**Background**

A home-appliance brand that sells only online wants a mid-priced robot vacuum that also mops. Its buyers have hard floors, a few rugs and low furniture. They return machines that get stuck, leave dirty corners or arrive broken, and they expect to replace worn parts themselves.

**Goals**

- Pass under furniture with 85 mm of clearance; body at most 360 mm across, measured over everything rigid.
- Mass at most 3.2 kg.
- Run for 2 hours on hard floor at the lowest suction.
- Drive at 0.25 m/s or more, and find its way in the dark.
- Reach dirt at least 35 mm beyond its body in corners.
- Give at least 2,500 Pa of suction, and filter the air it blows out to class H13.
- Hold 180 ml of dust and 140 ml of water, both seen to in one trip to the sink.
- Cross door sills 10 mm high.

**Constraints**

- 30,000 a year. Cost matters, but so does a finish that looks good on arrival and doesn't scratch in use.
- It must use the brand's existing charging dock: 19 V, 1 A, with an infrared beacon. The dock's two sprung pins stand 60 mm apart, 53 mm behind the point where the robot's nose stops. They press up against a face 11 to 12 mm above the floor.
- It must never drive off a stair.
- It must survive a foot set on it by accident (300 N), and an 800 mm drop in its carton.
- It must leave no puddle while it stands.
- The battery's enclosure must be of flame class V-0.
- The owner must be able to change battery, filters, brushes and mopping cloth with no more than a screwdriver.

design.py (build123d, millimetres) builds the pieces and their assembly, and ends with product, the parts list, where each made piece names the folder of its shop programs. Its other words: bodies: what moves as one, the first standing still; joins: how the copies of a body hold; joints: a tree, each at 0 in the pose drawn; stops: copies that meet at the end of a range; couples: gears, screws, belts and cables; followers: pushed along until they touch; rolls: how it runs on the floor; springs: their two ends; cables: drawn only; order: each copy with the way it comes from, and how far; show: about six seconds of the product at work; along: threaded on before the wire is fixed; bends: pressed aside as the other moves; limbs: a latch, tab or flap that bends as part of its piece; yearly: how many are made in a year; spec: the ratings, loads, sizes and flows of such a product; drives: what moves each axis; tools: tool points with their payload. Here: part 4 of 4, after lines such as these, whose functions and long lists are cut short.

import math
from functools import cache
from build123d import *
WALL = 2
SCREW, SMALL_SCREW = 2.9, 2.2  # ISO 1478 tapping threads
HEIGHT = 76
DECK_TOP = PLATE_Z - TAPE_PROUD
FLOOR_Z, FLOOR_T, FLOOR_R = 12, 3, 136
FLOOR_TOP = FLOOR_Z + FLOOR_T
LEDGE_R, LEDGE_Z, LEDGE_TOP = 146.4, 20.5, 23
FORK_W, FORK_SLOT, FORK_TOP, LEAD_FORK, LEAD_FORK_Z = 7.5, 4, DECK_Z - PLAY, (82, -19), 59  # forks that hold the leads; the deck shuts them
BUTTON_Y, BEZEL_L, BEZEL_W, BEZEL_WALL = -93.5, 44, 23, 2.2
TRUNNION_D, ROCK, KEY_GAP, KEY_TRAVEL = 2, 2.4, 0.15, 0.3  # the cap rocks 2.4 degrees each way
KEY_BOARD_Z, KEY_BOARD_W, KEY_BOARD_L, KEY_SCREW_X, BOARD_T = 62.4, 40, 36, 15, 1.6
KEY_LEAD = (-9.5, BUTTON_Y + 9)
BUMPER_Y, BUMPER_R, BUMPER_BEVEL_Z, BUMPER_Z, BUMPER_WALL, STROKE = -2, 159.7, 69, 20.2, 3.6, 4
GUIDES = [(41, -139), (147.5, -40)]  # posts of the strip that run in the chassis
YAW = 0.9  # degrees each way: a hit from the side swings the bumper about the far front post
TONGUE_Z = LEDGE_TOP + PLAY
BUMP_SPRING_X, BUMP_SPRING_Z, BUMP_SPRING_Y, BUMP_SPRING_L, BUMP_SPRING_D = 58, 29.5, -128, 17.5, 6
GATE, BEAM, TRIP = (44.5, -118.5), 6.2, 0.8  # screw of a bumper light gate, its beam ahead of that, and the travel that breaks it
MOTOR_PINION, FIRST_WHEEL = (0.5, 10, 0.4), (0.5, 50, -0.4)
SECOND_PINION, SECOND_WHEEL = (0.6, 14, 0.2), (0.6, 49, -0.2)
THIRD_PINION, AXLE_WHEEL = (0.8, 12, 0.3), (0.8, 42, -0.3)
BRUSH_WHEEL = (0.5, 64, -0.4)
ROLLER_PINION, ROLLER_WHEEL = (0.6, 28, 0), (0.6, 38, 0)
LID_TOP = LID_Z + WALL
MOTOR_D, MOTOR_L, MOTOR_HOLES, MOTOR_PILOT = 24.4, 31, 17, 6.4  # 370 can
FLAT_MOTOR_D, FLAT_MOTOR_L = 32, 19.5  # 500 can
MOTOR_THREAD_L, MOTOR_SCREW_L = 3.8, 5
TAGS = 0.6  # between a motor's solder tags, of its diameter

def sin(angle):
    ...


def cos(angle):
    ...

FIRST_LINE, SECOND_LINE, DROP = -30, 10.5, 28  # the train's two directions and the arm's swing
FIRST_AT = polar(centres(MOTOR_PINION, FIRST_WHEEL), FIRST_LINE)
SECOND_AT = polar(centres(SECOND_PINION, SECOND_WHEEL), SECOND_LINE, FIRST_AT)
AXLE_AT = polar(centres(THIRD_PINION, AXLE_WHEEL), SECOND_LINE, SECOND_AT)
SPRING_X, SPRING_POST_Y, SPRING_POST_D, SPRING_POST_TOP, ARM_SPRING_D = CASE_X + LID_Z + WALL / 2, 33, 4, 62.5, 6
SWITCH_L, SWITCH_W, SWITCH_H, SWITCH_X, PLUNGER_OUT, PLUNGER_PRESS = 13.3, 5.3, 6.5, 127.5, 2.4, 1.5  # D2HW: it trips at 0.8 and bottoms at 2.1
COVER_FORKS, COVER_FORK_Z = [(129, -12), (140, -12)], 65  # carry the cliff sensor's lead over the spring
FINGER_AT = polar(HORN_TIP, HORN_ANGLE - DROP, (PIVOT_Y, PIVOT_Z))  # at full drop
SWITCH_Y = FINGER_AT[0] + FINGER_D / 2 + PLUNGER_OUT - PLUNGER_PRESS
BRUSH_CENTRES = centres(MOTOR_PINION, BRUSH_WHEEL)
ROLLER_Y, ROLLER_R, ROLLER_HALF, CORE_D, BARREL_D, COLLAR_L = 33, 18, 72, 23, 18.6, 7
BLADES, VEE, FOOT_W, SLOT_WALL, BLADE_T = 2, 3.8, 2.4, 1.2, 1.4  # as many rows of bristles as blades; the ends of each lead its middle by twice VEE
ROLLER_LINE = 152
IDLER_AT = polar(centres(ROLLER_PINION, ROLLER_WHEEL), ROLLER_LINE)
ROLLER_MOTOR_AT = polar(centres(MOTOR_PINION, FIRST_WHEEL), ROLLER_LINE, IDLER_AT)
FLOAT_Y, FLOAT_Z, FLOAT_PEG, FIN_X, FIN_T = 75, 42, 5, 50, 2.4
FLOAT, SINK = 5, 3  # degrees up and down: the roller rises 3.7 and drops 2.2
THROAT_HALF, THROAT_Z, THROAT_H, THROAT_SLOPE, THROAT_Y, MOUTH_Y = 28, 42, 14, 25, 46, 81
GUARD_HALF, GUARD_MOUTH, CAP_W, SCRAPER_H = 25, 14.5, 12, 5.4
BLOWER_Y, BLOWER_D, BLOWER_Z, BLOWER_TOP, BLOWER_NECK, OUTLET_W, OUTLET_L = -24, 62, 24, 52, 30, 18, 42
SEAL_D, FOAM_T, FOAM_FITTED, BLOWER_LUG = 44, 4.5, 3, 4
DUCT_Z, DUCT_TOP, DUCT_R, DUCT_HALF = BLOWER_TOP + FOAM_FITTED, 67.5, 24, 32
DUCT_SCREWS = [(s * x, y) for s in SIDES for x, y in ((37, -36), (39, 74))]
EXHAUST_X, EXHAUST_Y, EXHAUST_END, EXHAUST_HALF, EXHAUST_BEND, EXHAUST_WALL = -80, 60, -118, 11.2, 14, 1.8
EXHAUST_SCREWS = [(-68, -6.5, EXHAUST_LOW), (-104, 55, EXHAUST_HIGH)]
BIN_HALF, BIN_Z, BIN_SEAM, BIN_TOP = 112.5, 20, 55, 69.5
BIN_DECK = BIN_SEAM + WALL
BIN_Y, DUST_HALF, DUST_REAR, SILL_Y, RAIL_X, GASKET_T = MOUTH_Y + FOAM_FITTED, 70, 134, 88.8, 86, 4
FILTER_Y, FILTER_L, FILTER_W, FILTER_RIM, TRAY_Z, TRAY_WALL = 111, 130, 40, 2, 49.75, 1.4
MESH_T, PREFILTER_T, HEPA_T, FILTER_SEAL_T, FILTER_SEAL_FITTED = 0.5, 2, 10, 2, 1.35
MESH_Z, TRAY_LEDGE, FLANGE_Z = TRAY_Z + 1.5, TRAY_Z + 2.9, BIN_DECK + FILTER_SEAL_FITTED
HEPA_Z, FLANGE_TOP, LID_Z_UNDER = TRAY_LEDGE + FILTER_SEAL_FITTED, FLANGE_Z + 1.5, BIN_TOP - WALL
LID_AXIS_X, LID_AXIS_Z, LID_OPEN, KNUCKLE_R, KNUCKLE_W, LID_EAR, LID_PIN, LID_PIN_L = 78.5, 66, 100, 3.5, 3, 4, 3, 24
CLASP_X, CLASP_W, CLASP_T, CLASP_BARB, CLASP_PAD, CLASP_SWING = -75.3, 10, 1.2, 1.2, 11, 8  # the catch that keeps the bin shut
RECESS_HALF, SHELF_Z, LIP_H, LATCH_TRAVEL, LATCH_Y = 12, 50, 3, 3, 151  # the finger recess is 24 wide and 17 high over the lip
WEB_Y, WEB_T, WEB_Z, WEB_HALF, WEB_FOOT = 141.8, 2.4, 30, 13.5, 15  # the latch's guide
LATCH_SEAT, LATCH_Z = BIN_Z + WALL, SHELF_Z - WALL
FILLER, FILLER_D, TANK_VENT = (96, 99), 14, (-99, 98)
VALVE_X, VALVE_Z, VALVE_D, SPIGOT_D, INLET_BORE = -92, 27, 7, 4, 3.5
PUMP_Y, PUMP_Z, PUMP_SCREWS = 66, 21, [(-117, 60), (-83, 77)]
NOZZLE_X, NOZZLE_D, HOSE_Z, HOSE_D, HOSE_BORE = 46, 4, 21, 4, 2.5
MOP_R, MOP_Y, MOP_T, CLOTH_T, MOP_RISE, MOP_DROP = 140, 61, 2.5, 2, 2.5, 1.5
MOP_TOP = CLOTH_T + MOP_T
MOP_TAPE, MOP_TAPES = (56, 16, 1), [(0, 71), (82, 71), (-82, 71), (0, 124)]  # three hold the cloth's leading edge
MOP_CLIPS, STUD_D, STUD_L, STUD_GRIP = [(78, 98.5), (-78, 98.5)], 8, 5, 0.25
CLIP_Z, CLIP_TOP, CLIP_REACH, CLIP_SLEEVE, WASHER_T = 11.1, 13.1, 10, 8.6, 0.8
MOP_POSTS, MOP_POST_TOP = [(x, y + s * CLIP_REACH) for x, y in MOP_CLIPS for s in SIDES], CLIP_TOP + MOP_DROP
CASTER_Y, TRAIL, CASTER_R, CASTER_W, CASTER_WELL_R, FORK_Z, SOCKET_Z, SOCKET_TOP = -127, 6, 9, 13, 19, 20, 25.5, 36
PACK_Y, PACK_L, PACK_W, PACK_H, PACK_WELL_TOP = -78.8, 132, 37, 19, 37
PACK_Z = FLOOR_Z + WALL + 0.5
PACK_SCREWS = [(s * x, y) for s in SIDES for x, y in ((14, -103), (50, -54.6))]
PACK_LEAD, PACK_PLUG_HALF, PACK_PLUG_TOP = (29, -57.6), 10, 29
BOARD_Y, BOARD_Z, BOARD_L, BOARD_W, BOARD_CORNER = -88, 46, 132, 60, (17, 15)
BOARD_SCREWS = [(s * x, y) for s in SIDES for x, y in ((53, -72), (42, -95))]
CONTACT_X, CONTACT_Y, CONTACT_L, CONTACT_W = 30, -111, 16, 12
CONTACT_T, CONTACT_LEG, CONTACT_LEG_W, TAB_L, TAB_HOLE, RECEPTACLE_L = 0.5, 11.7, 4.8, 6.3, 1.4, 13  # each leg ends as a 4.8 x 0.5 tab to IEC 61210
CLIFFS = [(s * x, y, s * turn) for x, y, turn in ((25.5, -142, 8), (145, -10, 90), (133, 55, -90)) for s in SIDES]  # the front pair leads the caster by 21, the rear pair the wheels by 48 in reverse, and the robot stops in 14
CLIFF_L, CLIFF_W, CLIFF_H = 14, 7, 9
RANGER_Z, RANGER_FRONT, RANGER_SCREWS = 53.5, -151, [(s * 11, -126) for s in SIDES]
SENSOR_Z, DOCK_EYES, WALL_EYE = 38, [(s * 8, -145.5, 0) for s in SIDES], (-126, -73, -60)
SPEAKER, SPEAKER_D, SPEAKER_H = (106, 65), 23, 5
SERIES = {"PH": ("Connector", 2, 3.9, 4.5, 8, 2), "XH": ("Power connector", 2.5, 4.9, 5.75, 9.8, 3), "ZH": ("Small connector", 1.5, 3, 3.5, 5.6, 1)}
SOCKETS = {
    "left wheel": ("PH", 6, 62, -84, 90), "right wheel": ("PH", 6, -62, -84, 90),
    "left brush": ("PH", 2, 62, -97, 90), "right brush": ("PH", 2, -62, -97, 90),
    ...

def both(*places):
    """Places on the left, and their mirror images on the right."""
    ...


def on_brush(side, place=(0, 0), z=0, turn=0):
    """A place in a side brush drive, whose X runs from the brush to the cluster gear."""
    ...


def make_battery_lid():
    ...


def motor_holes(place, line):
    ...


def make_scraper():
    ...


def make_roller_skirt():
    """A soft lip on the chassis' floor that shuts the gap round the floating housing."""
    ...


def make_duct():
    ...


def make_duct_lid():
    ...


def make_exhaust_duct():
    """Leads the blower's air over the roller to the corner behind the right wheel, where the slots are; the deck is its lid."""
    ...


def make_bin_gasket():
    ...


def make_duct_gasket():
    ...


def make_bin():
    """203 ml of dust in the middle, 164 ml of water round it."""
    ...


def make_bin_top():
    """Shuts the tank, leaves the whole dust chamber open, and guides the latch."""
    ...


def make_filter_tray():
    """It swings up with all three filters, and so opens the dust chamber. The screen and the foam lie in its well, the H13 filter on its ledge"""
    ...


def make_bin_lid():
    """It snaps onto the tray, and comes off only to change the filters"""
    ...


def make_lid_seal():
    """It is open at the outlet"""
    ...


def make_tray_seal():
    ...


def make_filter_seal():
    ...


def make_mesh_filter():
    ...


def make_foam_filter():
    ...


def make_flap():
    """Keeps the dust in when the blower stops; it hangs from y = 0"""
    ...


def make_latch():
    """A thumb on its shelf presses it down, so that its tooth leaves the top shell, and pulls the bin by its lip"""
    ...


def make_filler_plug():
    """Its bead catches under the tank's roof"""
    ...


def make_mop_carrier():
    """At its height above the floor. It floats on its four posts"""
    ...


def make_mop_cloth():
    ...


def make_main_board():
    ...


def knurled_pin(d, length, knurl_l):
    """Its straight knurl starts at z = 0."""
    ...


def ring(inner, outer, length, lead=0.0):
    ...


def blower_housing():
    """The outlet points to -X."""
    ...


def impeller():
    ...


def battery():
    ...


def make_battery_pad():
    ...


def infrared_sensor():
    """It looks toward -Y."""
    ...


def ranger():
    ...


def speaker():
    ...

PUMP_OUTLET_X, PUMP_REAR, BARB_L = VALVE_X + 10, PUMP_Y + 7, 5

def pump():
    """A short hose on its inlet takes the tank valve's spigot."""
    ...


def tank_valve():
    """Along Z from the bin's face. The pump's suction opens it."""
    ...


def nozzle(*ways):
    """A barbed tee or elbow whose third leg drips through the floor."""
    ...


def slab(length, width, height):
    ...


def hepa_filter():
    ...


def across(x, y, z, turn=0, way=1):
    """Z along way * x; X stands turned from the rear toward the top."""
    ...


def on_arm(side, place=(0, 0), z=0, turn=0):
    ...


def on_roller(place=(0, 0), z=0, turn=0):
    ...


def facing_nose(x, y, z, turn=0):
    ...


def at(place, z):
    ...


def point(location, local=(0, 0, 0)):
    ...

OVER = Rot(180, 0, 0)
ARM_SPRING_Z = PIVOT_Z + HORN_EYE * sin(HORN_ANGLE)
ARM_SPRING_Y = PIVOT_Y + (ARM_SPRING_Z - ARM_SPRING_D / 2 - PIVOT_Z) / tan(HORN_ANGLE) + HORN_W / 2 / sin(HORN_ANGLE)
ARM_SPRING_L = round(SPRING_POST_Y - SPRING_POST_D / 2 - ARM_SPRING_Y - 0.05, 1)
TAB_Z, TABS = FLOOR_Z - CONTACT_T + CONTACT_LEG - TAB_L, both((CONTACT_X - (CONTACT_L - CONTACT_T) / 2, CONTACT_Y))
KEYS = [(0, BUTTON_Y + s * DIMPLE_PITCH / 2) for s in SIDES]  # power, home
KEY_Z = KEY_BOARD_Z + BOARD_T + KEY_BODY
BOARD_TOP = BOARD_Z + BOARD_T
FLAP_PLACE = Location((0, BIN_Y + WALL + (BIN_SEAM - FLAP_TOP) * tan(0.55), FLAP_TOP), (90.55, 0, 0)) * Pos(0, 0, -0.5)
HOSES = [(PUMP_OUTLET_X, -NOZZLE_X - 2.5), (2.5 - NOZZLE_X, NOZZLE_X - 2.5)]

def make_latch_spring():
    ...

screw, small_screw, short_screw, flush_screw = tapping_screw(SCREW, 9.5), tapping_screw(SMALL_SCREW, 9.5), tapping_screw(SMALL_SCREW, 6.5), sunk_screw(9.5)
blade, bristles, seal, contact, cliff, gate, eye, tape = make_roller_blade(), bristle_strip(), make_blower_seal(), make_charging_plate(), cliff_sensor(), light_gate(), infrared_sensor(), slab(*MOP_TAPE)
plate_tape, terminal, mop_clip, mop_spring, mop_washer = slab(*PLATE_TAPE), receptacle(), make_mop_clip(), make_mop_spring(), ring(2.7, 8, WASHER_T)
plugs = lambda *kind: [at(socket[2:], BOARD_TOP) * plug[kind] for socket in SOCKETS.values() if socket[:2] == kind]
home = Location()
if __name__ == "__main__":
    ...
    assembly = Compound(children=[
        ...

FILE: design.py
        facing_nose(0, ROLLER_Y + GUARD_MOUTH, SCRAPER_H / 2) * make_scraper(),  # Scraper-1
        Pos(0, 0, FLOOR_TOP) * make_roller_skirt(),  # Roller skirt-1
        Pos(0, BLOWER_Y) * blower_housing(),  # Blower-1
        Pos(0, BLOWER_Y) * impeller(),  # Impeller-1
        *[Pos(0, BLOWER_Y, z - (FOAM_T - FOAM_FITTED) / 2) * seal for z in (BLOWER_Z - FOAM_FITTED, BLOWER_TOP)],  # Blower seal
        home * make_duct(),  # Duct-1
        Pos(0, 0, DUCT_TOP) * make_duct_lid(),  # Duct lid-1
        *[at(p, DUCT_Z + WALL) * screw for p in DUCT_SCREWS],  # Duct screw
        facing_nose(0, MOUTH_Y + GASKET_T, 0) * make_duct_gasket(),  # Duct gasket-1
        home * make_exhaust_duct(),  # Exhaust duct-1
        *[Pos(x, y, z + EXHAUST_WALL) * small_screw for x, y, z in EXHAUST_SCREWS],  # Exhaust screw
        home * make_bin(),  # Bin-1
        home * make_bin_top(),  # Bin top-1
        facing_nose(0, BIN_Y, 0) * make_bin_gasket(),  # Bin gasket-1
        home * make_bin_lid(),  # Bin lid-1
        Pos(0, 0, LID_Z_UNDER - FILTER_SEAL_T) * make_lid_seal(),  # Lid seal-1
        Location((LID_AXIS_X, FILTER_Y - LID_PIN_L / 2, LID_AXIS_Z), (-90, 0, 0)) * knurled_pin(LID_PIN, LID_PIN_L, LID_EAR),  # Lid pin-1
        home * make_filter_tray(),  # Filter tray-1
        Pos(0, 0, FLANGE_Z - FILTER_SEAL_T) * make_tray_seal(),  # Tray seal-1
        Pos(0, FILTER_Y, TRAY_LEDGE) * make_filter_seal(),  # Filter seal-1
        Pos(0, FILTER_Y, MESH_Z) * make_mesh_filter(),  # Mesh filter-1
        Pos(0, FILTER_Y, MESH_Z + MESH_T) * make_foam_filter(),  # Foam filter-1
        Pos(0, FILTER_Y, HEPA_Z) * hepa_filter(),  # HEPA filter-1
        FLAP_PLACE * make_flap(),  # Flap-1
        home * make_latch(),  # Latch-1
        Pos(0, LATCH_Y, LATCH_SEAT) * make_latch_spring(),  # Latch spring-1
        Location((*FILLER, BIN_DECK), 180) * make_filler_plug(),  # Filler plug-1
        at(TANK_VENT, BIN_DECK) * slab(8, 8, 0.3),  # Tank vent-1
        facing_nose(VALVE_X, BIN_Y, VALVE_Z) * tank_valve(),  # Tank valve-1
        home * pump(),  # Pump-1
        *[at(p, PUMP_Z + 4) * short_screw for p in PUMP_SCREWS],  # Pump screw
        Pos(-NOZZLE_X, PUMP_Y, HOSE_Z) * nozzle(1, -1),  # Drip tee-1
        Pos(NOZZLE_X, PUMP_Y, HOSE_Z) * nozzle(-1),  # Drip elbow-1
        facing_nose(VALVE_X, BIN_Y - 1.5, VALVE_Z) * ring(INLET_BORE, SPIGOT_D + 2, BIN_Y - 1.5 - PUMP_REAR),  # Inlet hose-1
        across(HOSES[0][0], PUMP_Y, HOSE_Z) * ring(HOSE_BORE, HOSE_D, HOSES[0][1] - HOSES[0][0]),  # Short hose-1
        across(HOSES[1][0], PUMP_Y, HOSE_Z) * ring(HOSE_BORE, HOSE_D, HOSES[1][1] - HOSES[1][0]),  # Long hose-1
        home * make_mop_carrier(),  # Mop carrier-1
        *[at(p, 0) * mop_clip for p in MOP_CLIPS],  # Mop clip
        *[at(p, MOP_TOP) * mop_spring for p in MOP_CLIPS],  # Mop spring
        *[at(p, MOP_POST_TOP) * mop_washer for p in MOP_POSTS],  # Mop washer
        *[at(p, MOP_POST_TOP + WASHER_T) * short_screw for p in MOP_POSTS],  # Mop screw
        *[at(p, CLOTH_T) * tape for p in MOP_TAPES],  # Mop tape
        home * make_mop_cloth(),  # Mop cloth-1
        Pos(0, PACK_Y, PACK_Z) * battery(),  # Battery-1
        Pos(0, PACK_Y, PACK_WELL_TOP - WALL - 2) * make_battery_pad(),  # Battery pad-1
        Pos(0, 0, FLOOR_Z) * make_battery_lid(),  # Battery lid-1
        *[at(p, FLOOR_Z) * OVER * flush_screw for p in PACK_SCREWS],  # Battery screw
        *[at(p, FLOOR_Z - CONTACT_T) * contact for p in both((CONTACT_X, CONTACT_Y))],  # Charging plate
        *[at(p, TAB_Z) * terminal for p in TABS],  # Receptacle
        Pos(0, BOARD_Y, BOARD_Z) * make_main_board(),  # Main board-1
        *[at(p, BOARD_TOP) * screw for p in BOARD_SCREWS],  # Board screw
        *plugs("PH", 2),  # Connector 2-way
        *plugs("PH", 3),  # Connector 3-way
        *plugs("PH", 4),  # Connector 4-way
        *plugs("PH", 6),  # Connector 6-way
        *plugs("XH", 2),  # Power connector 2-way
        *plugs("XH", 3),  # Power connector 3-way
        *plugs("XH", 4),  # Power connector 4-way
        *plugs("XH", 7),  # Power connector 7-way
        *plugs("ZH", 2),  # Small connector 2-way
        *plugs("ZH", 3),  # Small connector 3-way
        *plugs("ZH", 4),  # Small connector 4-way
        Pos(0, 0, RANGER_Z) * ranger(),  # Laser ranger-1
        *[at(p, RANGER_Z + WALL) * screw for p in RANGER_SCREWS],  # Ranger screw
        *[at(p, LEDGE_TOP) * cliff for p in CLIFFS],  # Cliff sensor
        *[at(p, SENSOR_Z) * eye for p in DOCK_EYES],  # Dock receiver
        at(WALL_EYE, SENSOR_Z) * infrared_sensor(),  # Wall sensor-1
        *[at(p, SENSOR_Z + BOARD_T) * short_screw for p in (*DOCK_EYES, WALL_EYE)],  # Sensor screw
        at(SPEAKER, FLOOR_TOP + 1) * speaker(),  # Speaker-1
    ])


# The product


def c(name, *numbers):
    """Names of copies."""
    return [f"{name}-{n}" for n in numbers or (1,)]


def upto(name, count):
    return c(name, *range(1, count + 1))


def made(name, material, finish, folder=None, **more):
    return {name: {"folder": folder or name.lower().replace(" ", "_"), "material": material, "finish": finish, **more}}


def bought(what, *names, **more):
    return {name: {"bought": what, **more} for name in names}


def tapped(d, pitch):
    return [{"male": False, "d": d, "pitch": pitch, "from": [x, y, 0], "to": [x, y, -MOTOR_THREAD_L]} for x, y in motor_holes((0, 0), 0)]


def motor(what, name, grams, d, pitch, shaft=0.8):
    return bought(what, name, finish="zinc steel", material="steel", grams=grams - shaft, threads=tapped(d, pitch)) | bought(what, f"{name} shaft", finish="steel", material="steel", grams=shaft)


def hinge(name, on, place, axis, **more):
    return {"name": name, "type": "hinge", "on": on, "moves": name, "at": list(place), "axis": list(axis), **more}


def slide(name, on, place, axis, travel, **more):
    return {"name": name, "type": "slide", "on": on, "moves": name, "at": list(place), "axis": list(axis), "range": [0, travel], **more}


def geared(follows, drive, pinion, wheel, *between):
    return {"follows": follows, "drive": drive, "ratio": -wheel[1] / pinion[1], "between": list(between)}


def put(copies, way=None, travel=40, **more):
    return {"put": copies if isinstance(copies, list) else [copies], **({"from": list(way), "travel": travel} if way else {}), **more}


def group(name, *steps):
    return {"group": name, "steps": list(steps)}


UP, DOWN, NOSE, REAR, LEFT, RIGHT = (0, 0, 1), (0, 0, -1), (0, -1, 0), (0, 1, 0), (1, 0, 0), (-1, 0, 0)
HANDS = [(1, 1, "left", "Left"), (2, -1, "right", "Right")]  # copy number, side, names
BLACK, GLOSS, SMOKED, WHITE = "#1d1d1e plastic", "#0e0e0f plastic", "#3a3a3c plastic", "white plastic"
POM, NYLON = "acetal (POM)", "PA6-GF30"

PIECES = {
    **made("Chassis", "PC-ABS V0", BLACK), **made("Top shell", "ABS", BLACK),
    **made("Bezel", "ABS", "chrome"), **made("Button", "ABS", GLOSS), **made("Bumper", "ABS", GLOSS), **made("Band", "PC", "#222224 plastic"),
    **made("Sensor surround", "PC", BLACK), **made("Bumper strip", "ABS", BLACK), **made("Bumper spring", "stainless steel 304", "stainless steel"),
    **made("Left arm", NYLON, BLACK), **made("Right arm", NYLON, BLACK), **made("Left arm lid", NYLON, BLACK), **made("Right arm lid", NYLON, BLACK),
    **made("Pinion", "brass C360", "brass"), **made("First gear", POM, WHITE), **made("Second gear", POM, WHITE), **made("Axle gear", POM, WHITE),
    **made("Wheel", "ABS", BLACK), **made("Tyre", "TPE", "black rubber"), **made("Left wheel cover", "ABS", BLACK), **made("Right wheel cover", "ABS", BLACK),
    **made("Arm spring", "stainless steel 304", "stainless steel"),
    **made("Caster fork", "PA6", BLACK), **made("Caster roller", POM, "grey plastic"), **made("Caster stem", "cold-heading steel C10C", "zinc steel"),
    **made("Brush case", NYLON, BLACK), **made("Brush lid", NYLON, BLACK), **made("Brush cluster", POM, WHITE), **made("Brush gear", POM, WHITE),
    **made("Felt washer", "felt", "grey felt"), **made("Side brush", "TPU", BLACK),
    **made("Roller housing", "ABS", BLACK), **made("Throat lid", "ABS", BLACK), **made("Roller case", NYLON, BLACK), **made("Roller lid", NYLON, BLACK), **made("Roller cluster", POM, WHITE),
    **made("Roller gear", POM, WHITE), **made("Roller core", "ABS", "grey plastic"), **made("Roller blade", "rubber NBR", "#b3261e rubber"),
    **made("Roller cap", POM, "grey plastic"), **made("Guard", "ABS", "dark grey plastic"), **made("Scraper", "rubber NBR", "black rubber"), **made("Roller skirt", "rubber EPDM", "black rubber"),
    **made("Blower seal", "foam", "black foam"), **made("Duct", "ABS", "dark grey plastic"), **made("Duct lid", "ABS", "dark grey plastic"), **made("Duct gasket", "foam", "black foam"), **made("Exhaust duct", "ABS", "dark grey plastic"),
    **made("Bin", "ABS", SMOKED), **made("Bin top", "ABS", SMOKED), **made("Bin lid", "ABS", SMOKED), **made("Bin gasket", "foam", "black foam"),
    **made("Lid seal", "foam", "black foam"), **made("Tray seal", "foam", "black foam"), **made("Filter seal", "foam", "black foam"),
    **made("Filter tray", "ABS", "grey plastic"), **made("Mesh filter", "fabric", "white fabric"), **made("Foam filter", "foam", "black foam"),
    **made("Flap", "rubber EPDM", "black rubber"), **made("Latch", "ABS", BLACK), **made("Latch spring", "stainless steel 304", "stainless steel"),
    **made("Filler plug", "silicone", "grey rubber"), **made("Mop carrier", "ABS", BLACK), **made("Mop cloth", "fabric", "dark grey fabric"),
    **made("Mop clip", POM, BLACK), **made("Mop spring", "stainless steel 304", "stainless steel"),
    **made("Battery lid", "PC-ABS V0", BLACK), **made("Battery pad", "foam", "black foam"), **made("Charging plate", "brass C260", "nickel"),
    **made("Main board", "FR4", "green"), **made("Key board", "FR4", "green"),
    **bought("toughened glass disc 292 x 3, edged and painted from behind", "Top plate", finish="#232826 paint", material="glass", grams=497),
    **bought("TAPPING 2.9x9.5", "Shell screw", "Wheel screw", "Cover screw", "Brush screw", "Duct screw", "Board screw", "Ranger screw"),
    **bought("TAPPING 2.2x9.5", "Arm screw", "Brush lid screw", "Brush case screw", "Roller lid screw", "Roller case screw", "Exhaust screw"),
    **bought("TAPPING 2.2x6.5", "Key board screw", "Sensor screw", "Pump screw", "Mop screw"),
    **bought("countersunk tapping screw ISO 7050 ST2.2 x 9.5", "Strip screw", "Battery screw", finish="blackened steel", material="steel", grams=0.3, threads=[{"male": True, "d": SMALL_SCREW, "pitch": -0.8, "from": [0, 0, -1], "to": [0, 0, -9.5]}]),
    **bought("ISO7045 M3x5", "Motor screw"), **bought("ISO7045 M2.5x5", "Brush motor screw"),  # both are bought with a thread-locking patch
    **bought("large washer ISO 7093 M2.5, stainless", "Mop washer", finish="stainless steel", material="stainless steel", grams=0.28), **bought("grip ring clip for a 6 mm caster stem, spring wire 0.5", "Caster ring", finish="steel", material="spring steel", grams=0.03, flexible=True),
    **bought("acrylic foam tape 19 x 0.6, double-sided", "Plate tape", finish="grey foam", material="foam", grams=0.8),
    **bought("ISO2338 2x14", "Gear pin"), **bought("knurled pin 4 x 10", "Pivot pin", finish="steel", material="steel", grams=1),
    **bought("knurled pin 2 x 18", "Caster pin", finish="steel", material="steel", grams=0.45), **bought("knurled pin 3 x 24, stainless", "Lid pin", finish="stainless steel", material="stainless steel", grams=1.3),
    **bought("BEARING 6800", "Bearing outer ring", "Bearing inner ring"),
    **bought("sintered bronze bush ISO 2795 8 x 11 x 8", "Bush", finish="bronze", material="sintered bronze", grams=2.4),
    **motor("DC motor 370, 12 V 3 W 5500 rpm, with magnetic encoder", "Wheel motor", 58, 3, 0.5, 3),
    **motor("DC motor 370, 12 V 11 W 7200 rpm", "Roller motor", 56, 3, 0.5),
    **motor("DC motor 500, 12 V 1.2 W 6500 rpm", "Brush motor", 45, 2.5, 0.45),
    **bought("centrifugal blower with brushless motor, 14.4 V 28 W 3000 Pa, driver and tacho", "Blower", finish=BLACK, material="PBT", grams=105),
    **bought("centrifugal blower with brushless motor, 14.4 V 28 W 3000 Pa, driver and tacho", "Impeller", finish=WHITE, material="PBT", grams=25),
    **bought("lithium-ion battery pack, 4 x 18650, 14.4 V 3000 mAh, with protection board, thermistor and 7-way JST XH socket", "Battery", finish="#3fae49 plastic", material="PVC", grams=200),
    **bought("microswitch D2HW without posts, 24 V 1 A", "Drop switch", finish=BLACK, material="PBT", grams=0.5), **bought("microswitch D2HW without posts, 24 V 1 A", "Drop plunger", finish=WHITE, material="PBT", grams=0.05),
    **bought("tact switch 6 x 6 x 5, 24 V 50 mA", "Key switch", finish=BLACK, material="PBT", grams=0.25), **bought("tact switch 6 x 6 x 5, 24 V 50 mA", "Key plunger", finish=BLACK, material="PBT", grams=0.05),
    **bought("slotted light gate sensor module 3.3 V 10 mA", "Light gate", finish=BLACK, material="PC", grams=1),
    **bought("infrared cliff sensor module 3.3 V 20 mA, open-collector output", "Cliff sensor", finish=BLACK, material="PC", grams=1.5),
    **bought("infrared receiver module 38 kHz, 3.3 V 1 mA", "Dock receiver", finish=BLACK, material="PC", grams=1),
    **bought("time-of-flight wall sensor module 3.3 V 20 mA", "Wall sensor", finish=BLACK, material="PC", grams=1),
    **bought("laser ranger sensor module, class 1, 5 V 0.7 W", "Laser ranger", finish=GLOSS, material="PC", grams=14),
    **bought("speaker 23 mm, 8 ohm 1 W", "Speaker", finish="steel", material="steel", grams=5),
    **bought("diaphragm water pump 5 V 0.8 W with check valve", "Pump", finish=WHITE, material="PP", grams=16),
    **bought("check valve that opens at 20 mbar, 4 mm spigot", "Tank valve", finish=WHITE, material="ABS", grams=0.5),
    **bought("barbed tee for 2.5 mm hose", "Drip tee", finish=WHITE, material="PP", grams=0.3), **bought("barbed elbow for 2.5 mm hose", "Drip elbow", finish=WHITE, material="PP", grams=0.3),
    **bought("silicone hose 2.5 x 4", "Short hose", "Long hose", finish="clear", material="silicone", tube=HOSE_D),

    **bought("silicone hose 3.5 x 6", "Inlet hose", finish="clear", material="silicone", tube=SPIGOT_D + 2),
    **bought("pleated H13 filter 130 x 40 x 10, with pull tab", "HEPA filter", finish="white paper", material="paper", grams=13),
    **bought("self-adhesive ePTFE vent membrane 8 x 8", "Tank vent", finish="white fabric", material="fabric", grams=0.02),
    **bought("crimp receptacle 4.8 x 0.5, IEC 61210", "Receptacle", finish="tin", material="brass", grams=0.4),
    **bought("nylon bristle tuft", "Tuft", finish="#2c2c2c plastic", material="PA6", grams=0.3, flexible=True),
    **bought("nylon bristle strip", "Bristle strip", finish="#d8d8d8 plastic", material="PA6", grams=2),
    **bought("hook-and-loop tape 16 mm, the hook side self-adhesive", "Mop tape", finish="black fabric", material="fabric", grams=0.6),
}
CONNECTORS = {}
for socket, (series, ways, *_) in SOCKETS.items():
    piece = f"{SERIES[series][0]} {ways}-way"
    PIECES |= bought(f"connector JST {series} {ways}-way, header and keyed plug, {SERIES[series][5]} A a pin", piece, finish=WHITE, material="PA6", grams=0.075 * SERIES[series][1] * ways)
    CONNECTORS[socket] = f"{piece}-{sum(copy.startswith(piece) for copy in CONNECTORS.values()) + 1}"

BODIES = {
    "frame": c("Chassis"),
    "bumper": c("Bumper") + c("Band") + c("Sensor surround") + c("Bumper strip") + upto("Strip screw", 4),
    "button": c("Button"), "power key": c("Key plunger", 1), "home key": c("Key plunger", 2),
    "caster": c("Caster fork") + c("Caster stem") + c("Caster ring") + c("Caster pin"), "caster roller": c("Caster roller"),
    "roller housing": c("Roller housing") + c("Throat lid") + c("Roller case") + c("Roller case screw", 1, 2) + c("Roller lid") + upto("Roller lid screw", 3) + c("Roller motor") + c("Motor screw", 5, 6) + c("Gear pin", 7) + c("Bush", 5) + c("Bearing inner ring") + c("Roller cap") + c("Guard") + c("Scraper"),
    "roller": c("Roller gear") + c("Roller core") + upto("Roller blade", BLADES) + upto("Bristle strip", BLADES) + c("Bearing outer ring"),
    "roller cluster": c("Roller cluster"), "roller rotor": c("Roller motor shaft") + c("Pinion", 5), "fan": c("Impeller"),
    "bin": [name + "-1" for name in ("Bin", "Bin top", "Bin gasket", "Lid pin", "Latch spring", "Filler plug", "Tank vent", "Tank valve")] + c("Mop clip", 1, 2) + c("Mop spring", 1, 2),
    "bin lid": [name + "-1" for name in ("Filter tray", "Tray seal", "Filter seal", "Mesh filter", "Foam filter", "HEPA filter", "Bin lid", "Lid seal")],
    "mop": c("Mop carrier") + c("Mop cloth") + upto("Mop tape", 4) + upto("Mop washer", 4) + upto("Mop screw", 4),
    "latch": c("Latch"), "flap": c("Flap"),
}
JOINS = [
    *[[k, other, "glue"] for k in upto("Plate tape", 4) for other in ("Top shell-1", "Top plate-1")],
    ["Bezel-1", "Top shell-1", "glue"], ["Band-1", "Bumper-1", "glue"], ["Sensor surround-1", "Bumper-1", "glue"],
    *[[k, "Key board-1", "solder"] for k in c("Key switch", 1, 2)], *[[k, "Main board-1", "solder"] for k in CONNECTORS.values()],
    *[[k, "Chassis-1", "press"] for k in upto("Cliff sensor", 6) + c("Charging plate", 1, 2) + c("Drip tee") + c("Drip elbow")],
    *[[f"Receptacle-{n}", f"Charging plate-{n}", "press"] for n in (1, 2)],
    ["Caster stem-1", "Caster fork-1", "press"], ["Caster pin-1", "Caster fork-1", "press"],
    ["Roller skirt-1", "Chassis-1", "glue"], ["Throat lid-1", "Roller housing-1", "weld"], ["Gear pin-7", "Roller case-1", "press"], ["Bush-5", "Roller case-1", "press"], ["Pinion-5", "Roller motor shaft-1", "press"],
    *[[k, "Roller core-1", "glue"] for k in upto("Roller blade", BLADES) + upto("Bristle strip", BLADES)],
    ["Bearing outer ring-1", "Roller core-1", "press"], ["Bearing inner ring-1", "Roller cap-1", "press"], ["Guard-1", "Roller housing-1", "snap"], ["Scraper-1", "Guard-1", "glue"],
    ["Duct lid-1", "Duct-1", "weld"], ["Duct gasket-1", "Duct-1", "glue"], ["Battery pad-1", "Chassis-1", "glue"], ["Speaker-1", "Chassis-1", "glue"],
    ["Bin top-1", "Bin-1", "weld"], ["Bin gasket-1", "Bin-1", "glue"], ["Tank valve-1", "Bin-1", "glue"], ["Filler plug-1", "Bin top-1", "press"], ["Tank vent-1", "Bin top-1", "glue"], ["Flap-1", "Bin-1", "glue"],
    ["Lid seal-1", "Bin lid-1", "glue"], ["Tray seal-1", "Filter tray-1", "glue"], ["Filter seal-1", "Filter tray-1", "glue"], ["Bin lid-1", "Filter tray-1", "snap"], ["Lid pin-1", "Bin top-1", "press"],
    *[[k, "Bin-1", "press"] for k in c("Mop clip", 1, 2)],  # the mop pulls off its two studs by hand, and is fitted only for mopping
    *[join for k in upto("Mop tape", 4) for join in ([k, "Mop carrier-1", "glue"], [k, "Mop cloth-1", "sew"])],
    ["Inlet hose-1", "Pump-1", "press"], ["Short hose-1", "Pump-1", "press"], ["Short hose-1", "Drip tee-1", "press"], ["Long hose-1", "Drip tee-1", "press"], ["Long hose-1", "Drip elbow-1", "press"],
]
BIN_TRAVEL = 90
JOINTS = [
    {"name": "bumper", "type": "turn-slide", "on": "frame", "moves": "bumper", "at": [0, GUIDES[0][1], TONGUE_Z], "axis": list(REAR), "about": list(UP), "range": {"slide": [0, STROKE], "turn": [-YAW, YAW]}, "after": {"bumper.slide": TRIP}},
    hinge("button", "frame", (0, BUTTON_Y, DECK_TOP + TRUNNION_D / 2), LEFT, range=[-ROCK, ROCK]),
    *[slide(name, "frame", (*place, KEY_Z), DOWN, KEY_TRAVEL) for name, place in zip(("power key", "home key"), KEYS)],
    hinge("caster", "frame", (0, CASTER_Y, SOCKET_Z), UP), hinge("caster roller", "caster", (0, CASTER_Y + TRAIL, CASTER_R), LEFT),
    hinge("roller housing", "frame", (0, FLOAT_Y, FLOAT_Z), RIGHT, range=[-SINK, FLOAT], lifted=True),
    hinge("roller", "roller housing", point(on_roller()), LEFT), hinge("roller cluster", "roller housing", point(on_roller(IDLER_AT)), LEFT), hinge("roller rotor", "roller housing", point(on_roller(ROLLER_MOTOR_AT)), LEFT),
    hinge("fan", "frame", (0, BLOWER_Y, BLOWER_Z), UP),
    slide("bin", "frame", (0, BIN_Y, BIN_Z), REAR, BIN_TRAVEL, comes_out=True, after={"latch": LATCH_TRAVEL}, holds_by=["Latch-1", "Top shell-1"]),
    slide("latch", "bin", (0, WEB_Y + WEB_T / 2, SHELF_Z), DOWN, LATCH_TRAVEL),
    hinge("bin lid", "bin", (LID_AXIS_X, FILTER_Y, LID_AXIS_Z), REAR, range=[0, LID_OPEN], after={"latch": LATCH_TRAVEL, "bin": BIN_TRAVEL, "lid catch": CLASP_SWING}, holds_by=["Filter tray-1", "Bin top-1"]),
    slide("mop", "bin", (0, MOP_CLIPS[0][1], CLIP_Z), UP, MOP_RISE, range=[-MOP_DROP, MOP_RISE], lifted=True),
    hinge("flap", "bin", (0, BIN_Y + WALL, THROAT_Z + THROAT_H / 2 + 2), LEFT, range=[0, 60], flexes="Flap-1", holds_by="load"),
]
LIMBS = [{"name": "lid catch", "of": "Bin top-1", "box": [[CLASP_X - CLASP_PAD - 1, FILTER_Y - CLASP_W, BIN_DECK + 0.3], [CLASP_X + CLASP_BARB + 1, FILTER_Y + CLASP_W, BIN_TOP + 1]], "at": [CLASP_X - CLASP_T / 2, FILTER_Y, BIN_DECK + 0.3], "axis": list(NOSE), "range": [0, CLASP_SWING]}]
STOPS = [
    *[{"joint": "bumper.slide", "at": travel, "between": ["Bumper strip-1", "Chassis-1"]} for travel in (0, STROKE)],
    {"joint": "roller housing", "at": -SINK, "between": ["Roller housing-1", "Chassis-1"]}, {"joint": "roller housing", "at": FLOAT, "between": ["Roller housing-1", "Duct-1"]},
    {"joint": "latch", "at": 0, "between": ["Latch-1", "Bin top-1"]}, {"joint": "latch", "at": LATCH_TRAVEL, "between": ["Latch-1", "Bin-1"]},
    *[{"joint": "bin lid", "at": angle, "between": ["Filter tray-1", "Bin top-1"]} for angle in (0, LID_OPEN)],
    {"joint": "mop", "at": -MOP_DROP, "between": ["Mop washer-1", "Mop clip-1"]}, {"joint": "mop", "at": MOP_RISE, "between": ["Mop carrier-1", "Mop clip-1"]},
]
COUPLES = [geared("roller cluster", "roller", ROLLER_PINION, ROLLER_WHEEL, "Roller cluster-1", "Roller gear-1"), geared("roller rotor", "roller cluster", MOTOR_PINION, FIRST_WHEEL, "Pinion-5", "Roller cluster-1")]
FOLLOWERS = [{"joint": name, "between": [f"Key plunger-{n}", "Button-1"], "toward": -1} for n, name in ((1, "power key"), (2, "home key"))]
SPRINGS = [{"copy": "Latch spring-1", "from": ["bin", [0, LATCH_Y, LATCH_SEAT]], "to": ["latch", [0, LATCH_Y, LATCH_Z]]}]
SPRINGS += [{"copy": f"Mop spring-{n}", "from": ["bin", [*place, CLIP_Z]], "to": ["mop", [*place, MOP_TOP]]} for n, place in enumerate(MOP_CLIPS, 1)]
# Roller: 9 mN m at 7200 rpm through 6.8:1. Fan: the blower's own motor.
DRIVES = [
    {"joint": "roller", "by": ["Roller motor-1", "Roller motor shaft-1"], "rated": 0.05, "peak": 0.2, "speed": 6360},
    {"joint": "fan", "by": ["Blower-1", "Impeller-1"], "rated": 0.011, "peak": 0.02, "speed": 108000},
]
MODULES = []
for n, s, hand, Hand in HANDS:
    arm, lid, cover, out, inward = f"{Hand} arm-1", f"{Hand} arm lid-1", f"{Hand} wheel cover-1", (s, 0, 0), (-s, 0, 0)
    pair, three = (2 * n - 1, 2 * n), (3 * n - 2, 3 * n - 1, 3 * n)
    BODIES |= {
        f"{hand} arm": [arm, lid] + c("Arm screw", *three) + c("Pivot pin", n) + c("Wheel motor", n) + c("Motor screw", *pair) + c("Gear pin", *pair) + c("Bush", n),
        f"{hand} wheel": c("Wheel", n) + c("Tyre", n) + c("Axle gear", n) + c("Wheel screw", n),
        f"{hand} second gear": c("Second gear", n), f"{hand} first gear": c("First gear", n), f"{hand} wheel rotor": c("Wheel motor shaft", n) + c("Pinion", n),
        f"{hand} drop switch": c("Drop plunger", n),
        f"{hand} brush": c("Side brush", n) + c("Tuft", *three) + c("Brush gear", n) + c("Brush screw", n),
        f"{hand} brush cluster": c("Brush cluster", n), f"{hand} brush rotor": c("Brush motor shaft", n) + c("Pinion", n + 2),
    }
    JOINS += [
        *[[k, arm, "press"] for k in c("Gear pin", *pair) + c("Bush", n)], [f"Pivot pin-{n}", lid, "press"], [f"Pinion-{n}", f"Wheel motor shaft-{n}", "press"],
        [f"Tyre-{n}", f"Wheel-{n}", "overmould"], [f"Drop switch-{n}", cover, "press"],
        *[[k, f"Brush case-{n}", "press"] for k in c("Gear pin", n + 4) + c("Bush", n + 2)], [f"Pinion-{n + 2}", f"Brush motor shaft-{n}", "press"],
        *[[f"Side brush-{n}", k, "overmould"] for k in c("Tuft", *three)],
    ]
    JOINTS += [
        hinge(f"{hand} arm", "frame", point(on_arm(s)), RIGHT, range=[0, DROP], lifted=True),
        *[hinge(f"{hand} {name}", f"{hand} arm", point(on_arm(s, place)), LEFT) for name, place in (("wheel", AXLE_AT), ("second gear", SECOND_AT), ("first gear", FIRST_AT), ("wheel rotor", (0, 0)))],
        slide(f"{hand} drop switch", "frame", (s * SWITCH_X, SWITCH_Y, FINGER_AT[1]), REAR, 2.1),
        *[hinge(f"{hand} {name}", "frame", point(on_brush(s, place)), (0, 0, -s)) for name, place in (("brush", (0, 0)), ("brush cluster", (BRUSH_CENTRES, 0)), ("brush rotor", (0, 0)))],
    ]
    STOPS += [{"joint": f"{hand} arm", "at": angle, "between": [lid, cover]} for angle in (0, DROP)]
    COUPLES += [
        geared(f"{hand} second gear", f"{hand} wheel", THIRD_PINION, AXLE_WHEEL, f"Second gear-{n}", f"Axle gear-{n}"),
        geared(f"{hand} first gear", f"{hand} second gear", SECOND_PINION, SECOND_WHEEL, f"First gear-{n}", f"Second gear-{n}"),
        geared(f"{hand} wheel rotor", f"{hand} first gear", MOTOR_PINION, FIRST_WHEEL, f"Pinion-{n}", f"First gear-{n}"),
        geared(f"{hand} brush cluster", f"{hand} brush", MOTOR_PINION, BRUSH_WHEEL, f"Brush cluster-{n}", f"Brush gear-{n}"),
        geared(f"{hand} brush rotor", f"{hand} brush cluster", MOTOR_PINION, BRUSH_WHEEL, f"Pinion-{n + 2}", f"Brush cluster-{n}"),
    ]
    FOLLOWERS += [{"joint": f"{hand} drop switch", "between": [f"Drop plunger-{n}", lid], "toward": -1}]
    SPRINGS += [
        {"copy": f"Arm spring-{n}", "from": ["frame", [s * SPRING_X, ARM_SPRING_Y + ARM_SPRING_L, ARM_SPRING_Z]], "to": [f"{hand} arm", [s * SPRING_X, ARM_SPRING_Y, ARM_SPRING_Z]]},
        {"copy": f"Bumper spring-{n}", "from": ["frame", [s * BUMP_SPRING_X, BUMP_SPRING_Y, BUMP_SPRING_Z]], "to": ["bumper", [s * BUMP_SPRING_X, BUMP_SPRING_Y - BUMP_SPRING_L, BUMP_SPRING_Z]]},
    ]
    # Wheel: 2.4 mN m at 5500 rpm through 61:1. Side brush: 1 mN m at 6500 rpm through 41:1.
    DRIVES += [
        {"joint": f"{hand} wheel", "by": [f"Wheel motor-{n}", f"Wheel motor shaft-{n}"], "rated": 0.1, "peak": 0.45, "speed": 535},
        {"joint": f"{hand} brush", "by": [f"Brush motor-{n}", f"Brush motor shaft-{n}"], "rated": 0.03, "peak": 0.15, "speed": 950},
    ]
    MODULES += [
        group(f"{hand} wheel motor", put(c("Wheel motor", n) + c("Wheel motor shaft", n)), put(f"Pinion-{n}", out)),
        group(f"{hand} wheel", put(f"Wheel-{n}"), put(f"Tyre-{n}", in_place="poured")),  # moulded over the wheel
        group(f"{hand} arm lid", put(lid), put(f"Pivot pin-{n}", out)),
        group(f"{hand} drive", put(arm), put(c("Gear pin", *pair) + c("Bush", n), out), put(f"@{hand} wheel motor", inward, 60), put(c("Motor screw", *pair), out),
              put(f"Axle gear-{n}", out), put(f"First gear-{n}", out), put(f"Second gear-{n}", out), put(f"@{hand} arm lid", out), put(c("Arm screw", *three), out),
              put(f"@{hand} wheel", inward, 70), put(f"Wheel screw-{n}", inward)),
        put(f"@{hand} drive", UP, 90),
        group(f"{hand} cover", put(cover), put(c("Drop switch", n) + c("Drop plunger", n), UP)),
        put(f"@{hand} cover", UP, 60), put(c("Cover screw", *three), UP), put(f"Arm spring-{n}", UP),
        group(f"{hand} brush motor", put(c("Brush motor", n) + c("Brush motor shaft", n)), put(f"Pinion-{n + 2}", DOWN)),
        group(f"{hand} brush lid", put(f"Brush lid-{n}"), put(f"@{hand} brush motor", UP), put(c("Brush motor screw", *pair), DOWN)),
        group(f"{hand} brush drive", put(f"Brush case-{n}"), put(c("Gear pin", n + 4) + c("Bush", n + 2), UP), put(f"Brush gear-{n}", UP), put(f"Brush cluster-{n}", UP),
              put(f"@{hand} brush lid", UP), put(c("Brush lid screw", *pair), UP)),
        put(f"Felt washer-{n}", UP, 70), put(f"@{hand} brush drive", UP, 70), put(c("Brush case screw", *pair), UP, 60),
        group(f"{hand} brush", put(c("Tuft", *three)), put(f"Side brush-{n}", in_place="poured")),  # moulded over the tufts
    ]

ORDER = [
    put("Chassis-1"), put(c("Charging plate", 1, 2) + c("Battery pad"), DOWN), put(upto("Cliff sensor", 6) + c("Speaker") + c("Receptacle", 1, 2) + c("Roller skirt"), UP, 70),
    group("caster", put("Caster fork-1"), put("Caster stem-1", DOWN), put("Caster roller-1", DOWN), put("Caster pin-1", LEFT), put("Caster ring-1", UP)),
    put("@caster", DOWN),
    group("water", put("Pump-1"), put("Inlet hose-1", REAR), put("Short hose-1", LEFT), put("Drip tee-1", LEFT), put("Long hose-1", LEFT), put("Drip elbow-1", LEFT)),
    put("@water", UP, 70), put(c("Pump screw", 1, 2), UP, 60),
    *MODULES,
    group("roller motor", put(c("Roller motor") + c("Roller motor shaft")), put("Pinion-5", LEFT)),
    group("roller housing", put("Roller case-1"), put("Roller housing-1", RIGHT), put(c("Roller case screw", 1, 2), LEFT), put("Throat lid-1", UP), put(c("Gear pin", 7) + c("Bush", 5), LEFT), put("@roller motor", RIGHT, 15), put(c("Motor screw", 5, 6), LEFT),
          put("Roller cluster-1", LEFT), put("Roller gear-1", LEFT), put("Roller lid-1", LEFT), put(upto("Roller lid screw", 3), LEFT)),
    put("@roller housing", UP, 80),
    put("Blower seal-1", UP, 60), put(c("Blower") + c("Impeller"), UP, 60), put("Blower seal-2", UP),
    group("duct", put("Duct-1"), put("Duct lid-1", UP), put("Duct gasket-1", REAR)), put("@duct", UP), put(upto("Duct screw", 4), UP),
    put("Exhaust duct-1", UP, 60), put(c("Exhaust screw", 1, 2), UP, 60),
    put(c("Light gate", 1, 2) + c("Dock receiver", 1, 2) + c("Wall sensor"), UP, 60), put(upto("Sensor screw", 5), UP, 60), put(c("Bumper spring", 1, 2), UP, 60),
    group("main board", put("Main board-1"), put(list(CONNECTORS.values()), UP)), put("@main board", UP), put(upto("Board screw", 4), UP),
    put("Laser ranger-1", UP), put(c("Ranger screw", 1, 2), UP),
    group("filters", put("Filter tray-1"), put("Tray seal-1", DOWN), put("Filter seal-1", UP), put("Mesh filter-1", UP), put("Foam filter-1", UP), put("HEPA filter-1", UP)),
    group("lid", put("Bin lid-1"), put("Lid seal-1", DOWN)),
    group("bin", put("Bin-1"), put("Flap-1", path=[[0, 10, 0], [0, 0, 40]]), put("Tank valve-1", NOSE), put("Latch spring-1", UP), put("Latch-1", UP, 50), put("Bin top-1", UP), put("Bin gasket-1", NOSE),
          put("@filters", UP), put("Lid pin-1", NOSE), put("@lid", UP), put(c("Filler plug") + c("Tank vent"), UP)),
    put("@bin", REAR, 110),
    group("key board", put("Key board-1"), *[put(c("Key switch", n) + c("Key plunger", n), UP) for n in (1, 2)]),
    group("top", put("Top shell-1"), put("@key board", DOWN, 70), put(c("Key board screw", 1, 2), DOWN, 70), put("Button-1", UP), put("Bezel-1", UP), put(upto("Plate tape", 4), UP), put("Top plate-1", UP)),
    put("@top", UP, 70), put(upto("Shell screw", 6), DOWN, 70),
    group("bumper", put("Bumper-1"), put("Band-1", NOSE, 150), put("Sensor surround-1", NOSE)),
    put("@bumper", NOSE, 170), put("Bumper strip-1", DOWN), put(upto("Strip screw", 4), DOWN),
    put("Battery-1", DOWN), put("Battery lid-1", DOWN), put(upto("Battery screw", 4), DOWN),
    group("roller", put("Roller core-1"), *[put(f"{name}-{k + 1}", (0, cos(turn), sin(turn))) for k in range(BLADES) for name, turn in (("Roller blade", 360 * k / BLADES), ("Bristle strip", 360 * (k + 0.5) / BLADES))],
          put(c("Bearing outer ring") + c("Bearing inner ring"), RIGHT), put("Roller cap-1", RIGHT)),
    put("@roller", path=[[-5.4, 0, 0], [0, 0, -50]]),
    group("guard", put("Guard-1"), put("Scraper-1", NOSE, 10)), put("@guard", DOWN),
    put(["@left brush"], DOWN), put(["@right brush"], DOWN), put(c("Brush screw", 1, 2), DOWN),
    group("mop", put("Mop carrier-1"), put(c("Mop spring", 1, 2), UP), put(c("Mop clip", 1, 2), UP), put(upto("Mop washer", 4), UP), put(upto("Mop screw", 4), UP), put(upto("Mop tape", 4), DOWN), put("Mop cloth-1", DOWN)),
    put("@mop", DOWN),
]


def harness(socket, way, end, arrives, spread, d=1, body="frame", side=1, only=None, twisted=False):
    """The wires of one plug on the main board, side by side along way; at their end they lie spread apart.

    A twisted harness makes half a turn before its end, so that each wire meets its own terminal.
    """
    series, ways, x, y, turn = SOCKETS[socket]
    _, pitch, _, _, height, _ = SERIES[series]
    flip = lambda p: Vector(side * p[0], p[1], p[2])
    points = [Vector(x, y, BOARD_TOP + height), *map(flip, way), flip(end)]
    along = [Vector(UP), *[((b - q).normalized() + (q - a).normalized()).normalized() for a, q, b in zip(points, points[1:], points[2:])], flip(arrives)]
    row, last = Vector(cos(turn), sin(turn), 0), flip(spread)
    last *= 1 if last.dot(row) >= 0 else -1
    steps = [row * pitch]
    for tangent in along[1:-1]:
        steps.append((steps[-1] - tangent * steps[-1].dot(tangent)).normalized() * (d + 0.1))
    steps.append(last if last.dot(steps[-1]) >= 0 else -last)
    if twisted:
        steps[-3:] = [step.rotate(Axis((0, 0, 0), tangent), angle) for step, tangent, angle in zip(steps[-3:], along[-3:], (60, 120, 180))]
    return [
        {"d": d, "finish": f"{WIRES[k % len(WIRES)]} plastic", "through": [[body if q is points[-1] else "frame", list(q + step * (k - (ways - 1) / 2)), list(w)] for q, w, step in zip(points, along, steps)]}
        for k in only or range(ways)
    ]


def sideways(location, *local):
    """A step within a placed part, in the product's frame."""
    return list(Vector(point(location, local)) - location.position)


def cliff_link(side, k):
    """One of the three wires that run on from a side cliff sensor to the rear one, outside the wheel cover."""
    (x, y, _), (rear_x, rear_y, _) = CLIFFS[2], CLIFFS[4]
    step, top = side * (k - 1), LEDGE_TOP + CLIFF_H
    run = top + 8 - 1.5 * step
    through = [((x + 2.5, y + 2 * step, top), UP), ((x + 2.5, y + 14, run), REAR), ((x + 2, rear_y - 15, run), REAR), ((rear_x, rear_y - 2 * step, top), DOWN)]
    return {"d": 1, "finish": f"{WIRES[k]} plastic", "through": [["frame", [side * p[0], p[1], p[2]], list(way)] for p, way in through]}


# Supply rails
#   VBAT 14.4 V, 6.3 A with every drive at its limit: the protected battery, on three 3 A pins each way, through a 7 A fuse.
#   VMOT 14.4 V: from VBAT through the load switch; the controller opens it on the power key, a dropped wheel or a stall. The 12 V motors run at 83 % duty at most.
#   DOCK 19 V, 1 A: the two charging plates. A charger chip that needs no controller precharges a flat pack, charges at 0.93 A to 16.8 V, ends on the taper and watches the thermistor.
#   VSYS: VBAT or DOCK, through a diode each, so the robot starts on its dock with a pack that has cut off.
#   +5V 1.5 A: step-down converter on VSYS; pump, laser ranger, speaker amplifier.   +3V3 0.6 A: regulator; controller, Wi-Fi, gyroscope, sensors.
#   The power key or the dock starts the converter, and the controller holds it on. When it lets go (long press, idle, low battery) all rails are off and the pack gives under 0.1 mA.
# Loads, each on the plug of its name
#   wheel motors: H-bridges that limit at 0.6 A, which spares the gears; 6 cores with the encoder.   side brush motors, 0.4 A each, and roller motor, 2 A, with a 3 A fuse: low-side switches, 2 cores.
#   blower, 2 A, with a 3 A fuse: its own driver, 4 cores with speed and tacho.   pump, 0.2 A: low-side switch.   speaker: amplifier.   laser ranger: serial port.
#   drop switches, bumper light gates, cliff sensors, wall sensor, dock receivers and keys: controller inputs. The side and rear cliff sensors of one hand share an input, which either pulls down.
# The battery's loop lets it be drawn out and unplugged from below, the keys' loop lets the top shell be lifted.
PLUG_OVER, PLUG_PITCH, WIRES = BOARD_TOP + SERIES["PH"][4] + 6, SERIES["PH"][1], ("red", "black", "yellow", "white", "green", "blue")
ROLLER_TAGS, WALL_PLACE, CRIMP_Z = on_roller(ROLLER_MOTOR_AT, -MOTOR_L - 3, ROLLER_LINE), at(WALL_EYE, SENSOR_Z), TAB_Z + RECEPTACLE_L
CABLES = [
    *harness("battery", [(27.5, -56.5, 65.5), (28.5, -47.5, 65), (29, -44.5, 56), (29, -50, 47), (29, -56.8, 40)], (*PACK_LEAD, PACK_PLUG_TOP), DOWN, (SERIES["XH"][1], 0, 0), 1.4),
    *harness("blower", [(-27.5, -57, PLUG_OVER + 2), (-31, -52, 55), (-30, -50, 40)], (-23, -44.8, 31), (1, 1, -0.3), (0, 0, 1.4), 1.3),
    *harness("roller", [(45, -54, PLUG_OVER + 3), (46, -36, 62), (42, -20, 52), (34, -7, 41)], point(ROLLER_TAGS), LEFT, sideways(ROLLER_TAGS, 0, TAGS * MOTOR_D, 0), 1.3, "roller housing"),
    *harness("speaker", [(55, -55, PLUG_OVER - 1), (68, -42, 61), (81, -29, 61), (*LEAD_FORK, LEAD_FORK_Z + 2), (82, -9, 61.5), (84, 20, 62), (94, 52, 52), (104, 63, 34)], (*SPEAKER, FLOOR_TOP + 1 + SPEAKER_H), DOWN, (6, 0, 0)),
    *harness("pump", [(-54, -55, PLUG_OVER - 1), (-68, -42, 61), (-81, -29, 61), (-LEAD_FORK[0], LEAD_FORK[1], LEAD_FORK_Z + 2), (-84.5, -13, 61), (-93, -2, 59), (-95, 22, 50), (-95, 50, 41), (-103, 64, 41)], (VALVE_X - 19, PUMP_Y + 1.5, VALVE_Z + 6), DOWN, (2, 0, 0), only=(0, 2)),
    *harness("wall", [(-45, -66, PLUG_OVER + 4), (-80, -70, 67), (-112, -69, 65), (-127, -74, 56)], point(WALL_PLACE, (0, -4.5, 7.5)), DOWN, sideways(WALL_PLACE, 2, 0, 0)),
    *harness("ranger", [(9.5, -119.5, PLUG_OVER + 0.5)], (6, RANGER_SCREWS[0][1] - 4, 63), NOSE, (1.5, 0, 0)),
    *harness("keys", [(0.5, -109, 58.6), (6, -96, 58), (6, -78, 58), (-6, -69, 58), (-24, -69, 58.5), (-33, -76, 58.5), (-27, -84.5, 57.5), (-15, -84.5, 57)], (*KEY_LEAD, KEY_BOARD_Z), UP, (0, 3.7, 0), twisted=True),
    *harness("charge", [(-16, -118, 61.5), (-20, -122, 55), (-20, -121, 45), (-21.5, -114, 37)], (*TABS[1], CRIMP_Z), DOWN, (0, 0.1, 0), 1.2, only=(2,)),
    *harness("charge", [(-15, -117, 63), (-19, -122, 57), (-17, -121, 44), (-6, -112, 40), (16, -111, 38)], (*TABS[0], CRIMP_Z), DOWN, (0, 0.1, 0), 1.2, only=(0,)),
]
ENCODER, BRUSH_TAGS = on_arm(1, turn=FIRST_LINE), on_brush(1, z=LID_TOP + FLAT_MOTOR_L + 3)
for n, s, hand, Hand in HANDS:
    CABLES += [
        *harness(f"{hand} wheel", [(67, -77, PLUG_OVER + 2.5), (72, -62, 61), (70, -50, 51), (75, -42.5, 41.5)], point(ENCODER, (0, 8.8, -MOTOR_L - 5)), LEFT, sideways(ENCODER, PLUG_PITCH, 0, 0), 1.1, f"{hand} arm", s, twisted=s < 0),
        *harness(f"{hand} brush", [(68, -96, PLUG_OVER + 1), (86, -86, 67)], point(BRUSH_TAGS), DOWN, sideways(BRUSH_TAGS, 0, TAGS * FLAT_MOTOR_D, 0), side=s),
        *harness(f"{hand} drop", [(67, -70, PLUG_OVER - 1), (88, -58, 62), (110, -36, 61), (116, -25, 63), (122.5, -21.5, 63.5)], (SWITCH_X, SWITCH_Y + SWITCH_H, 63.5), NOSE, (0, 0, 4), side=s, only=(1, 2)),
        *harness(f"{hand} side cliff", [(64, -57, PLUG_OVER), (88, -42, 64), (108, -24, 66), (120, -16, 67), *[(x, y, COVER_FORK_Z + 2) for x, y in COVER_FORKS], (145.5, -11.5, 62), (145, -10, 50)], (*CLIFFS[2][:2], LEDGE_TOP + CLIFF_H), DOWN, (0, 2, 0), side=s, twisted=True),
        *[cliff_link(s, k) for k in range(3)],
        *harness(f"{hand} front cliff", [(33, -120, PLUG_OVER), (31, -132, 55), (27, -140, 44)], (*CLIFFS[0][:2], LEDGE_TOP + CLIFF_H), DOWN, (2, 0.3, 0), side=s),
        *harness(f"{hand} gate", [(43, -119, PLUG_OVER), (42, -124.5, 54)], (GATE[0] - s * 2.5, GATE[1] - BEAM, LEDGE_TOP + 8.5), DOWN, (0, 1.3, 0), side=s, twisted=s < 0),
        *harness(f"{hand} dock", [(24, -120, PLUG_OVER), (24, -130, 54), (15, -140, 45)], (DOCK_EYES[0][0], DOCK_EYES[0][1] - 3, SENSOR_Z + 5), NOSE, (1.3, 0, 0), side=s),
    ]


def sweeping(turns):
    return {"left brush": 360 * turns, "right brush": 360 * turns, "roller": 1080 * turns, "fan": 2160 * turns}


product = {
    "name": "Robot vacuum and mop",
    "yearly": 30000,
    "pieces": PIECES,
    "bodies": BODIES,
    "joins": JOINS,
    "joints": JOINTS,
    "limbs": LIMBS,
    "stops": STOPS,
    "couples": COUPLES,
    "followers": FOLLOWERS,
    "springs": SPRINGS,
    "bends": [["Roller skirt-1", copy] for copy in ("Roller housing-1", "Roller case-1", "Roller lid-1", "Guard-1")] + [["Bin gasket-1", copy] for copy in ("Roller housing-1", "Throat lid-1")],
    "drives": DRIVES,
    "cables": CABLES,
    "rolls": {"along": list(NOSE), "wheels": [["left wheel", "Tyre-1"], ["right wheel", "Tyre-2"], ["caster roller", "Caster roller-1"]]},
    "tools": [{"on": "Bin-1", "at": [0, FILTER_Y, 38], "payload_kg": 0.25}],  # a full tank and bin
    "order": ORDER,
    "show": [
        {"move": {"button": -ROCK}, "seconds": 0.3}, {"move": {"button": 0}, "seconds": 0.3},
        {"move": {"roll": 300, **sweeping(3)}, "seconds": 2, "steady": True},
        {"move": {"bumper.slide": STROKE}, "seconds": 0.3},
        {"move": {"roll": 150, "bumper.slide": 0, **sweeping(5)}, "seconds": 1.2, "steady": True},
        {"move": {"latch": LATCH_TRAVEL}, "seconds": 0.3}, {"move": {"bin": BIN_TRAVEL}, "seconds": 0.9}, {"move": {"lid catch": CLASP_SWING}, "seconds": 0.2}, {"move": {"bin lid": LID_OPEN}, "seconds": 0.7},
    ],
    # Watts and hours hold at the lowest suction on a hard floor: blower 6, roller 5, wheels 3.5, side brushes 1.5, pump and electronics 3. With everything at its rating it takes 51 W, for 51 minutes.
    "spec": {"size": [325, 325, HEIGHT], "grams": 2800, "volts": 14.4, "watts": 19, "run_hours": 2.2, "flows": [{"of": "water", "bar": 0.1, "in": [VALVE_X, BIN_Y + 7, VALVE_Z], "out": [NOZZLE_X, PUMP_Y, FLOOR_Z + 1], "bore": 1.2}]},
}
